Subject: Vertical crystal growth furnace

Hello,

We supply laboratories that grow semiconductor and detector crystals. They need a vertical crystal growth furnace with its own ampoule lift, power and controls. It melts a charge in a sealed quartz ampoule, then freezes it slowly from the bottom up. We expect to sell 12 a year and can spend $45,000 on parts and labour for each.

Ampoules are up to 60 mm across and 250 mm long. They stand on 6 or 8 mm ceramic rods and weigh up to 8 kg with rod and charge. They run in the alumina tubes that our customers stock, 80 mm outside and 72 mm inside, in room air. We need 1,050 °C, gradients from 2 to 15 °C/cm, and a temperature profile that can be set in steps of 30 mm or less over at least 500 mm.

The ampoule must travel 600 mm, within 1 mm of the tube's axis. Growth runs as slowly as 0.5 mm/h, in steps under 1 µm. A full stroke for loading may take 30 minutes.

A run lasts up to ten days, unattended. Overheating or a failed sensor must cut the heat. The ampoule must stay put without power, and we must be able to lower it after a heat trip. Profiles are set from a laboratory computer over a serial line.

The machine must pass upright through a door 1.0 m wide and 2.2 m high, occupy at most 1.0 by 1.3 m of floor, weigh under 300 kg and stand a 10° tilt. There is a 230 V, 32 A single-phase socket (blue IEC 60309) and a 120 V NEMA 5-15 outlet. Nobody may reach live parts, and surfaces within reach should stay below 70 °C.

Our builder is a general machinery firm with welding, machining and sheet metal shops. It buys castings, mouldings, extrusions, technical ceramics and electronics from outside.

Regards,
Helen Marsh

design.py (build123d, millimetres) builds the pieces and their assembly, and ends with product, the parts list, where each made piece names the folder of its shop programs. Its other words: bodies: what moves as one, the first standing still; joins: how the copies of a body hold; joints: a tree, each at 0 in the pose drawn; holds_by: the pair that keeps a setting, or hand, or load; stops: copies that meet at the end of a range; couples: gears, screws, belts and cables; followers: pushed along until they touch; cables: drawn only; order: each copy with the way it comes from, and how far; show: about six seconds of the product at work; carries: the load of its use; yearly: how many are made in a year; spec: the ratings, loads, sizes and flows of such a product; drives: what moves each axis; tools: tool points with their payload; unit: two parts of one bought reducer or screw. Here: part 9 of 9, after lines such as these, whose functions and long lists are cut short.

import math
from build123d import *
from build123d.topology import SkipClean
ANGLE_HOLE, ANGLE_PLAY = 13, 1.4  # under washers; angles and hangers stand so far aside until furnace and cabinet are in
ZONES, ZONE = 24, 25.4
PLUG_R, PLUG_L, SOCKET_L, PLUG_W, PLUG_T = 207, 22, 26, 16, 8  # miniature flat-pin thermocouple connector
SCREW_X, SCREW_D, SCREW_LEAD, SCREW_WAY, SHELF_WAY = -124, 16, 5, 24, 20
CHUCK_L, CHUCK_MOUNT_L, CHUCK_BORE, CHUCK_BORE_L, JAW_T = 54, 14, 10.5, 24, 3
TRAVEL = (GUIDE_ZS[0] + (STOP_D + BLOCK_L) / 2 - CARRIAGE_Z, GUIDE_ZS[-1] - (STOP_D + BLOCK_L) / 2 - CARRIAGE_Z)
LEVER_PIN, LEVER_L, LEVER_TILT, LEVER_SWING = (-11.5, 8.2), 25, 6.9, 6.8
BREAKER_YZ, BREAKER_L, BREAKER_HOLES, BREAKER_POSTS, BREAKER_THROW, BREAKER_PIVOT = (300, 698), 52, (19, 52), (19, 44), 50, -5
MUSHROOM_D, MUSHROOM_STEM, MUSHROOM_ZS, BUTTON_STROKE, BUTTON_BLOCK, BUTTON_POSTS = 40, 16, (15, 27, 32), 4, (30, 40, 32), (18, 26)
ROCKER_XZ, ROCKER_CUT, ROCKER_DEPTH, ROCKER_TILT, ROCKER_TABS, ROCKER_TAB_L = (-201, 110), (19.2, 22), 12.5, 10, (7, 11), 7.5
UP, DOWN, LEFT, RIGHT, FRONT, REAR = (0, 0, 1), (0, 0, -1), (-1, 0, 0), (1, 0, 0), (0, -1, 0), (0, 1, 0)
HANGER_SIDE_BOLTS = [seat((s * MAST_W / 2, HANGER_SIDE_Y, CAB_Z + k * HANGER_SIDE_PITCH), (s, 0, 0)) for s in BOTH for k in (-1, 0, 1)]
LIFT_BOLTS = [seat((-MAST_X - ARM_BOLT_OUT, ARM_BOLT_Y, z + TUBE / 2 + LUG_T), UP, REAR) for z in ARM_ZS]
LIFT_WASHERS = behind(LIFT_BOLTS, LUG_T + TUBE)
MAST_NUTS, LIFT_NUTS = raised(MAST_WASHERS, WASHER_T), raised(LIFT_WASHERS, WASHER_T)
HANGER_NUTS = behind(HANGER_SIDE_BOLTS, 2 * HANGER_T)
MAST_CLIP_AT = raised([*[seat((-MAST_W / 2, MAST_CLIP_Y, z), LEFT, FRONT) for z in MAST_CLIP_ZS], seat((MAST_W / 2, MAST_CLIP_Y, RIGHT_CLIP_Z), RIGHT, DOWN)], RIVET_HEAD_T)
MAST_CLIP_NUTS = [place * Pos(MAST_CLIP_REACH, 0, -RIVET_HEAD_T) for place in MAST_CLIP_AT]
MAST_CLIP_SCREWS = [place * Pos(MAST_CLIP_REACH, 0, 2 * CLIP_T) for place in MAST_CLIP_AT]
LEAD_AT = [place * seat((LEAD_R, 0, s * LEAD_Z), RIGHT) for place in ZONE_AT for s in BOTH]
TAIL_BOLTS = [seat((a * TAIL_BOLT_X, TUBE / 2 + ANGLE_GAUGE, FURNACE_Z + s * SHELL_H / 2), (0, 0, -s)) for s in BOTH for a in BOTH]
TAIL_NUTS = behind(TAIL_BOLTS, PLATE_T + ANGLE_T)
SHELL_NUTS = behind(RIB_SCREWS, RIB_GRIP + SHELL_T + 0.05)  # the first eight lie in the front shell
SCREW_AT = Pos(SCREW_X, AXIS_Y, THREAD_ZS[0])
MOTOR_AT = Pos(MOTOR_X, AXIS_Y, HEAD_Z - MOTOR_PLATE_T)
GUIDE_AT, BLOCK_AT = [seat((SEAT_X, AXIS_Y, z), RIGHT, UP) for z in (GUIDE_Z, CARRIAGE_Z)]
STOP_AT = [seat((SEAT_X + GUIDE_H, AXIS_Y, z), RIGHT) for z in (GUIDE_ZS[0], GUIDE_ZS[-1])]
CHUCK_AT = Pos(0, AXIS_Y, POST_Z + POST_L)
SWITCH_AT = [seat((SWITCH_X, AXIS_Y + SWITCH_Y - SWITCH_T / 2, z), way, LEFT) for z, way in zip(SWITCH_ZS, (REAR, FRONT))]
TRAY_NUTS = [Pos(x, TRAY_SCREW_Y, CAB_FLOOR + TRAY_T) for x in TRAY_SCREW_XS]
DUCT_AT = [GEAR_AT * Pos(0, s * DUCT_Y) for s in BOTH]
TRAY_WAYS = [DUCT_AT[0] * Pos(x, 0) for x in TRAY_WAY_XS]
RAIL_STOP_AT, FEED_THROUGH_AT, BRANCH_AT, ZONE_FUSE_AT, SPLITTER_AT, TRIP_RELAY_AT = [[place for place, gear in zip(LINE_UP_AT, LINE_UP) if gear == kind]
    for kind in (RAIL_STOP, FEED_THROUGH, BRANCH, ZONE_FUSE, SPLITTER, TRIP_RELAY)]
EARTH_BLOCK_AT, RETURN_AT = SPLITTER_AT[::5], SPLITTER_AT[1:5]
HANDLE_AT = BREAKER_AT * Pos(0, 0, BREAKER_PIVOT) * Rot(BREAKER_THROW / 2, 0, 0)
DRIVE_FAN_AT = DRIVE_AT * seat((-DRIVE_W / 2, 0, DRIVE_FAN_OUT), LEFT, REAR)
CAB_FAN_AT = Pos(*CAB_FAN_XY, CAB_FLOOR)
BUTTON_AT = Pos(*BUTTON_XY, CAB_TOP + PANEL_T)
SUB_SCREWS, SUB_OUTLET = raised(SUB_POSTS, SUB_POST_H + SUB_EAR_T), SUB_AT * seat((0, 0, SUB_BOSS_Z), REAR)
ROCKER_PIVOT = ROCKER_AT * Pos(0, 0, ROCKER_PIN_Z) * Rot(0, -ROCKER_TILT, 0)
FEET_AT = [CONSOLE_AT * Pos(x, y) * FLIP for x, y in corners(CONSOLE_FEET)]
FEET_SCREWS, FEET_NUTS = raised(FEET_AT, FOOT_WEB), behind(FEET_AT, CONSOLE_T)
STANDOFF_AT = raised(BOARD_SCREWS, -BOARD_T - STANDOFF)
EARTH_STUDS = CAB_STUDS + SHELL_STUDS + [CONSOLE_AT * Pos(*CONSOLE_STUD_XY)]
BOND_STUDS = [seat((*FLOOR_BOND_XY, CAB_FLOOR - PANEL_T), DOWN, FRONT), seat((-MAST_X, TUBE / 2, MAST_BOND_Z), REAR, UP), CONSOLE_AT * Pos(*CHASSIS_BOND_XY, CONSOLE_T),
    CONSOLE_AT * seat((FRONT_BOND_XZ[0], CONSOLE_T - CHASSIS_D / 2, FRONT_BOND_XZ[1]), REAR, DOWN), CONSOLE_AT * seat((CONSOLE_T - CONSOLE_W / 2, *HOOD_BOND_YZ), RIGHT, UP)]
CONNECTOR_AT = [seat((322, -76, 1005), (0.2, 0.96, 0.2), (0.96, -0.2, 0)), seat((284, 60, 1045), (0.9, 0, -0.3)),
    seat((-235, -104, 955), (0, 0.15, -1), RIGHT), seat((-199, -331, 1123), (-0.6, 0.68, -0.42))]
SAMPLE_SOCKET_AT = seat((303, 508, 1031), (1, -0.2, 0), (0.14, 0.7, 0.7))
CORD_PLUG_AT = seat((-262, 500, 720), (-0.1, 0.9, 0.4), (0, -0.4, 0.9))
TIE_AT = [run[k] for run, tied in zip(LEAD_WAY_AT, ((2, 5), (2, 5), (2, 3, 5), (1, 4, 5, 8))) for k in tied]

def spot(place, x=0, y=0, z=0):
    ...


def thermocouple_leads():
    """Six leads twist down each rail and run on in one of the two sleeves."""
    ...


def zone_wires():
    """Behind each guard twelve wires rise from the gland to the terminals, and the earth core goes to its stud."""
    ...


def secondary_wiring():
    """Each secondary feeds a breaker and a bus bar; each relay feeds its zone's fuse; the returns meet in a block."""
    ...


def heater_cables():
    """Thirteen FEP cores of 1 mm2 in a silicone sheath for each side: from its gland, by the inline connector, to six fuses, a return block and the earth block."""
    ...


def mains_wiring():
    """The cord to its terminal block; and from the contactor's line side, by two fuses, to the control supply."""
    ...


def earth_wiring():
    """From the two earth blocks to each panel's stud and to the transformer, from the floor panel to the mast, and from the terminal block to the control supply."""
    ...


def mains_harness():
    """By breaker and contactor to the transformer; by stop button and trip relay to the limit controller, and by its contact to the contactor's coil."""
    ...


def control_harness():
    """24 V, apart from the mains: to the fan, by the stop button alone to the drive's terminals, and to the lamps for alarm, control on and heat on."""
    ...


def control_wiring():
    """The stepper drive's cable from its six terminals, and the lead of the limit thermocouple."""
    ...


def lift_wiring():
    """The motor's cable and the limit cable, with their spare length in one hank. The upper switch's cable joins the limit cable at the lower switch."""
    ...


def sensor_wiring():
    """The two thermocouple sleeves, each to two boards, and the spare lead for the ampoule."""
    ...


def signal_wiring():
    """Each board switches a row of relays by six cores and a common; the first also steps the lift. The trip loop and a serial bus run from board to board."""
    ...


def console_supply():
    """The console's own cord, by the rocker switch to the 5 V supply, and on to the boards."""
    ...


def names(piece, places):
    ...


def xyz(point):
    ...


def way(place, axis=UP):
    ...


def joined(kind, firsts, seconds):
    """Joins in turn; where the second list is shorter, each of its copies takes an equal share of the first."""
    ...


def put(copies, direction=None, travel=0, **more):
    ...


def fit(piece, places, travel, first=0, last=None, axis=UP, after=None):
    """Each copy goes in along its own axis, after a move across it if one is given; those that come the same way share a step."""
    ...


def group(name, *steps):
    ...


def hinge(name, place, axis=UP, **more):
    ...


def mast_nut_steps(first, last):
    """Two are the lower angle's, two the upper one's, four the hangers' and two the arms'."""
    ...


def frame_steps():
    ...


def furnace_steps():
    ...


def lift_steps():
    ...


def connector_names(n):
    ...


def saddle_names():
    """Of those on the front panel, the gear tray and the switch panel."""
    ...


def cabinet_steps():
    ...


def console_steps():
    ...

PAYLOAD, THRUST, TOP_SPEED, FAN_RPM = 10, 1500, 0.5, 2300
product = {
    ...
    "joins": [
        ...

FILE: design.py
        # These nuts, standoffs and studs are clinched: the press drives the sheet into an undercut, which is not drawn
        *joined("press", names("Shell nut", SHELL_NUTS), ["Front shell-1", "Rear shell-1"]),
        *joined("press", names("Tray nut", TRAY_NUTS), ["Gear tray-1"]),
        *joined("press", names("Foot nut", FEET_NUTS) + names("Standoff", STANDOFF_AT), ["Console chassis-1"]),
        *joined("press", names("Earth stud", EARTH_STUDS), [*[f"{side} panel-1" for side in ("Floor", "Switch", "Front", "Rear", "Top", "Drive")],
            *2 * ["Front shell-1"], *2 * ["Rear shell-1"], "Console chassis-1"]),
        *joined("weld", names("Bonding stud", BOND_STUDS), ["Floor panel-1", "Left upright-1", "Console chassis-1", "Console front-1", "Console hood-1"]),
        *joined("crimp", names("Mast clip nut", MAST_CLIP_NUTS), [*2 * ["Left upright-1"], "Right upright-1"]),  # set as blind rivets
        ["Dust cap-1", "Column foot-1", "press"],
        *joined("snap", [*names("Branch breaker", BRANCH_AT), *names("Zone fuse", ZONES), *names("Return block", RETURN_AT), *names("Earth block", EARTH_BLOCK_AT),
            *names("Drive terminal", FEED_THROUGH_AT), "Trip relay-1", *names("Rail stop", RAIL_STOP_AT)], ["Top-hat rail-1"]),
        *joined("snap", names("Tray grommet", TRAY_WAYS), ["Gear tray-1"]),
        ["Stop button contacts-1", "Stop button housing-1", "snap"],
        *[[saddle, sheet, "glue"] for saddles, sheet in zip(saddle_names(), ("Front panel-1", "Gear tray-1", "Switch panel-1")) for saddle in saddles],
        *joined("snap", names("Duct cover", DUCT_AT), names("Wire duct", DUCT_AT)),
        ["Rocker switch housing-1", "Console chassis-1", "snap"],
        *joined("rests", names("Rubber foot", FEET_AT), ["Top panel-1"]),
        ["Circlip-1", "Ball screw-1", "snap"],
        ["Grommet-1", "End plate-1", "snap"],
        ["Limit controller clamp-1", "Limit controller case-1", "snap"],
        ["Breaker shroud-1", "Breaker case-1", "snap"],
        ["Process tube-1", "Tube adapter-1", "rests"],
        ["Bore plug-1", "Tube adapter-2", "rests"],
        ["Heat pad-1", "Belt cover-1", "rests"],
        ["Rating plate-1", "Drive panel-1", "glue"],
    ],
    "joints": [
        {"name": "lift", "type": "slide", "on": "frame", "moves": "carriage", "at": xyz(BLOCK_AT.position), "axis": list(UP), "range": list(TRAVEL)},
        hinge("screw", SCREW_AT),
        hinge("motor", MOTOR_AT),
        *[hinge(name, place * Pos(*LEVER_PIN), DOWN, range=[0, LEVER_SWING]) for name, place in zip(("lower switch", "upper switch"), SWITCH_AT)],
        # Breaker, rocker and stop button stay set by catches and springs inside them, which are not drawn
        hinge("breaker", HANDLE_AT, LEFT, range=[0, BREAKER_THROW], holds_by=["Breaker handle-1", "Breaker case-1"]),
        hinge("console switch", ROCKER_PIVOT, REAR, range=[0, 2 * ROCKER_TILT], holds_by=["Rocker switch rocker-1", "Rocker switch housing-1"]),
        {"name": "stop button", "type": "slide", "on": "frame", "moves": "stop button", "at": xyz(BUTTON_AT.position), "axis": way(BUTTON_AT, DOWN),
            "range": [0, BUTTON_STROKE], "holds_by": ["Stop button mushroom-1", "Stop button housing-1"]},
        hinge("cabinet fan", CAB_FAN_AT),
        hinge("drive fan", DRIVE_FAN_AT),
        # These have no hinge: they hang on their cables
        *[hinge(f"connector {n}", place, slack=True) for n, place in enumerate(CONNECTOR_AT, 1)],
        hinge("cord plug", CORD_PLUG_AT, slack=True),
        hinge("sample socket", SAMPLE_SOCKET_AT * Pos(SOCKET_L, 0, 0), RIGHT, slack=True),
    ],
    "stops": [{"joint": "lift", "at": end, "between": ["Guide block-1", stop]} for end, stop in zip(TRAVEL, names("End stop", STOP_AT))],
    "couples": [
        {"follows": "screw", "drive": "lift", "ratio": -360 / SCREW_LEAD, "between": ["Ball screw-1", "Ball nut-1"], "unit": True},
        {"follows": "motor", "drive": "screw", "between": ["Motor pulley-1", "Screw pulley-1"], "belt": "Timing belt-1"},
    ],
    "followers": [{"joint": name, "between": [f"Limit switch lever-{n}", "Carriage plate-1"], "toward": -1} for n, name in ((1, "lower switch"), (2, "upper switch"))],
    "drives": [
        # The slip hub sets the peak: its 2.1 N m, less the drag brake's 0.25, give 2100 N. The belt bears 2.6 N m.
        # At the chuck, 124 from the nut, that peak is 260 N m: the block bears 350, and the shelf's joint needs 7.2 kN of each screw's 15 kN preload.
        # Carriage and payload turn the screw back with 0.09 N m: the drag brake holds them without power, and without the belt.
        {"joint": "lift", "by": ["Gear motor case-1", "Gear motor shaft-1"], "rated": THRUST, "peak": 2100, "speed": TOP_SPEED, "brake": True},
        {"joint": "cabinet fan", "by": ["Cabinet fan frame-1", "Cabinet fan rotor-1"], "rated": 0.008, "peak": 0.016, "speed": 6 * FAN_RPM, "brake": False},
        {"joint": "drive fan", "by": ["Stepper drive case-1", "Stepper drive fan rotor-1"], "rated": 0.004, "peak": 0.008, "speed": 6 * FAN_RPM, "brake": False},
    ],
    "tools": [{"on": "Chuck-1", "at": xyz(spot(CHUCK_AT, z=CHUCK_L)), "payload_kg": PAYLOAD}],
    "carries": [{"on": ["Chuck-1"], "newtons": 10 * PAYLOAD}],

    # Supplies
    #   230 V 28 A: blue plug, black cord 3 x 6 mm2, closed terminal block, shrouded two-pole 32 A breaker (the isolator), contactor, transformer.
    #   4 x 36 V AC 41 A: each secondary, by 16 mm2 and a 50 A breaker on the gear tray, to the bus bar of six solid state relays.
    #   230 V 2 A: from the contactor's line side by two fuses to the control supply and, by stop button and trip relay, to the limit controller.
    #   24 V DC 4 A: control supply, to the cabinet fan, three lamps and, by the stop button, the stepper drive with its fan.
    #       It does not pass the contactor, so the lift loads and homes with the heat off, and lowers the ampoule after a trip.
    #   5 V DC 5 A: the console's own cord, rocker switch, logic supply, four zone boards with a fuse each.
    # Loads and signals
    #   24 elements, 32.8 V 6.9 A each: relay, 10 A fuse, grey cable of its side, inline connector, red wire, porcelain terminal, lead rod;
    #       back by the other rod, wire and core to the return block and the secondary. Relay, cable and rods take the other 3.2 V.
    #       With twelve cores at full power a cable sheds 13 W a metre and warms by 30 K; its cores bear 200 C.
    #   Gear motor, 2 A a phase: stepper drive, grey motor cable. Step and direction: first zone board, signal cable, drive terminals, drive cable.
    #   Two limit switches, normally closed: a core each and a common, in the pale cable to the drive's limit inputs.
    #       The drive's ready output opens at a limit or without its 24 V. It goes back to the first zone board, which then drops its move and waits for a new command; it homes on the lower limit.
    #   24 thermocouples: sockets, amber leads, two yellow sleeves, the zone board of their side; this switches that side's relays by the signal cable.
    #   Ampoule thermocouple, where one is used: free socket, yellow hank, last zone board.
    #   Limit thermocouple, a probe of its own: thin yellow lead to the limit controller, whose contact feeds the contactor's coil; it opens on overheating
    #       or when the controller loses its supply, and stays open until the reset key is pressed (manual reset at power-up).
    #   Trip loop, 5 V: through a contact on each zone board and the signal cable to the trip relay, in the limit controller's supply. A board holds its contact
    #       closed only while it runs and reads all six zones below their limits, so a shorted relay, a broken probe or a pulled plug drops the contactor.
    #   Stop button, two contacts, normally closed: one in the supply of limit controller and coil, one in the drive's 24 V. Releasing it starts nothing.
    #   Lamps: alarm by the limit controller's second contact, control on from the supply, heat on by the contactor's auxiliary contact.
    #   Set points and log: a computer on the console's socket, by RS-485 to the four boards.
    #   Earth: cord, terminal block, two earth blocks; from these to the transformer, a stud in each panel, and by each heater cable a stud on the shell;
    #       from the floor panel to the mast; by the tray's stays to the cabinet's angles. The console's cord earths its chassis, front and hood.
    #   Air: in by the floor panel's slots and the fan, up through the fins of both heat sinks, out by the rear panel's slots.
    "cables": [*thermocouple_leads(), *zone_wires(), *heater_cables(), *mains_wiring(), *earth_wiring(), *mains_harness(), *secondary_wiring(),
        *control_harness(), *control_wiring(), *lift_wiring(), *sensor_wiring(), *signal_wiring(), *console_supply()],
    "order": [
        *frame_steps(),
        group("cabinet", *cabinet_steps()), put("@cabinet", REAR, 100, aside={"Mast hanger-1": [-ANGLE_PLAY, 0, 0], "Mast hanger-2": [ANGLE_PLAY, 0, 0]}),
            *fit("Hanger bolt", HANGER_SIDE_BOLTS, 25), *fit("Hanger nut", HANGER_NUTS, 20), *mast_nut_steps(4, 8),
        group("furnace", *furnace_steps()), put("@furnace", FRONT, 150, aside={"Furnace angle-2": [0, 0, ANGLE_PLAY]}),
            *fit("Tail bolt", TAIL_BOLTS, 30), *fit("Tail nut", TAIL_NUTS, 20), *mast_nut_steps(2, 4), put("Bore plug-1", UP, 80),
        group("lift", *lift_steps()), put("@lift", FRONT, 150), *fit("Lift bolt", LIFT_BOLTS, 90), *fit("Lift washer", LIFT_WASHERS, 30),
            *fit("Lift nut", LIFT_NUTS, 30), put("Heat pad-1", UP, 20),
        group("console", *console_steps()), put("@console", UP, 50), put("Signal plug-1", REAR, 20), *fit("Signal plug screw", SUB_SCREWS, 40),
        *fit("Mast clip nut", MAST_CLIP_NUTS, 20), *fit("Mast clip", MAST_CLIP_AT, 20), *fit("Mast clip screw", MAST_CLIP_SCREWS, 20),
        *[put(connector_names(n), side, 100) for n, side in enumerate((RIGHT, RIGHT, LEFT, LEFT), 1)],
        put([*names("Cable tie", TIE_AT), *names("Hank tie", 2), "Lift cable tie-1"], in_place="tied"), put("Wire splice-1", FRONT, 20),
        put("Mains plug-1", path=[[0, 0, 80], [300, 0, 0]]), put(["Cord plug-1", "Sample socket-1"], REAR, 50),
    ],
    "show": [  # at top speed the lift needs 23 minutes for its stroke
        {"move": {"breaker": BREAKER_THROW, "console switch": 2 * ROCKER_TILT}, "seconds": 0.5},
        {"move": {"lift": TRAVEL[1], "cabinet fan": 1440, "drive fan": 1440}, "seconds": 2},
        {"move": {"lift": TRAVEL[0], "cabinet fan": 3600, "drive fan": 3600}, "seconds": 3, "steady": True},
        {"move": {"lift": 0}, "seconds": 0.5},
    ],
    "spec": {
        "size": [None, 1090, 1925],
        "grams": 239000,
        "volts": 230, "watts": 5400, "range_c": [100, 1200],  # the watts of the elements; with all losses it draws 6400
        "hot": {**dict.fromkeys(names("Element", ZONES), 1220), **dict.fromkeys(names("Lead rod", LEAD_AT), 150)},  # the lead rods where they leave the shell
        # The tube is open to the air and takes no gas fitting: the charge is sealed in its ampoule.
        "mates": [["Process tube-1", "tube 80"], ["Motor plate-1", "NEMA 34 mount"]],
    },
}
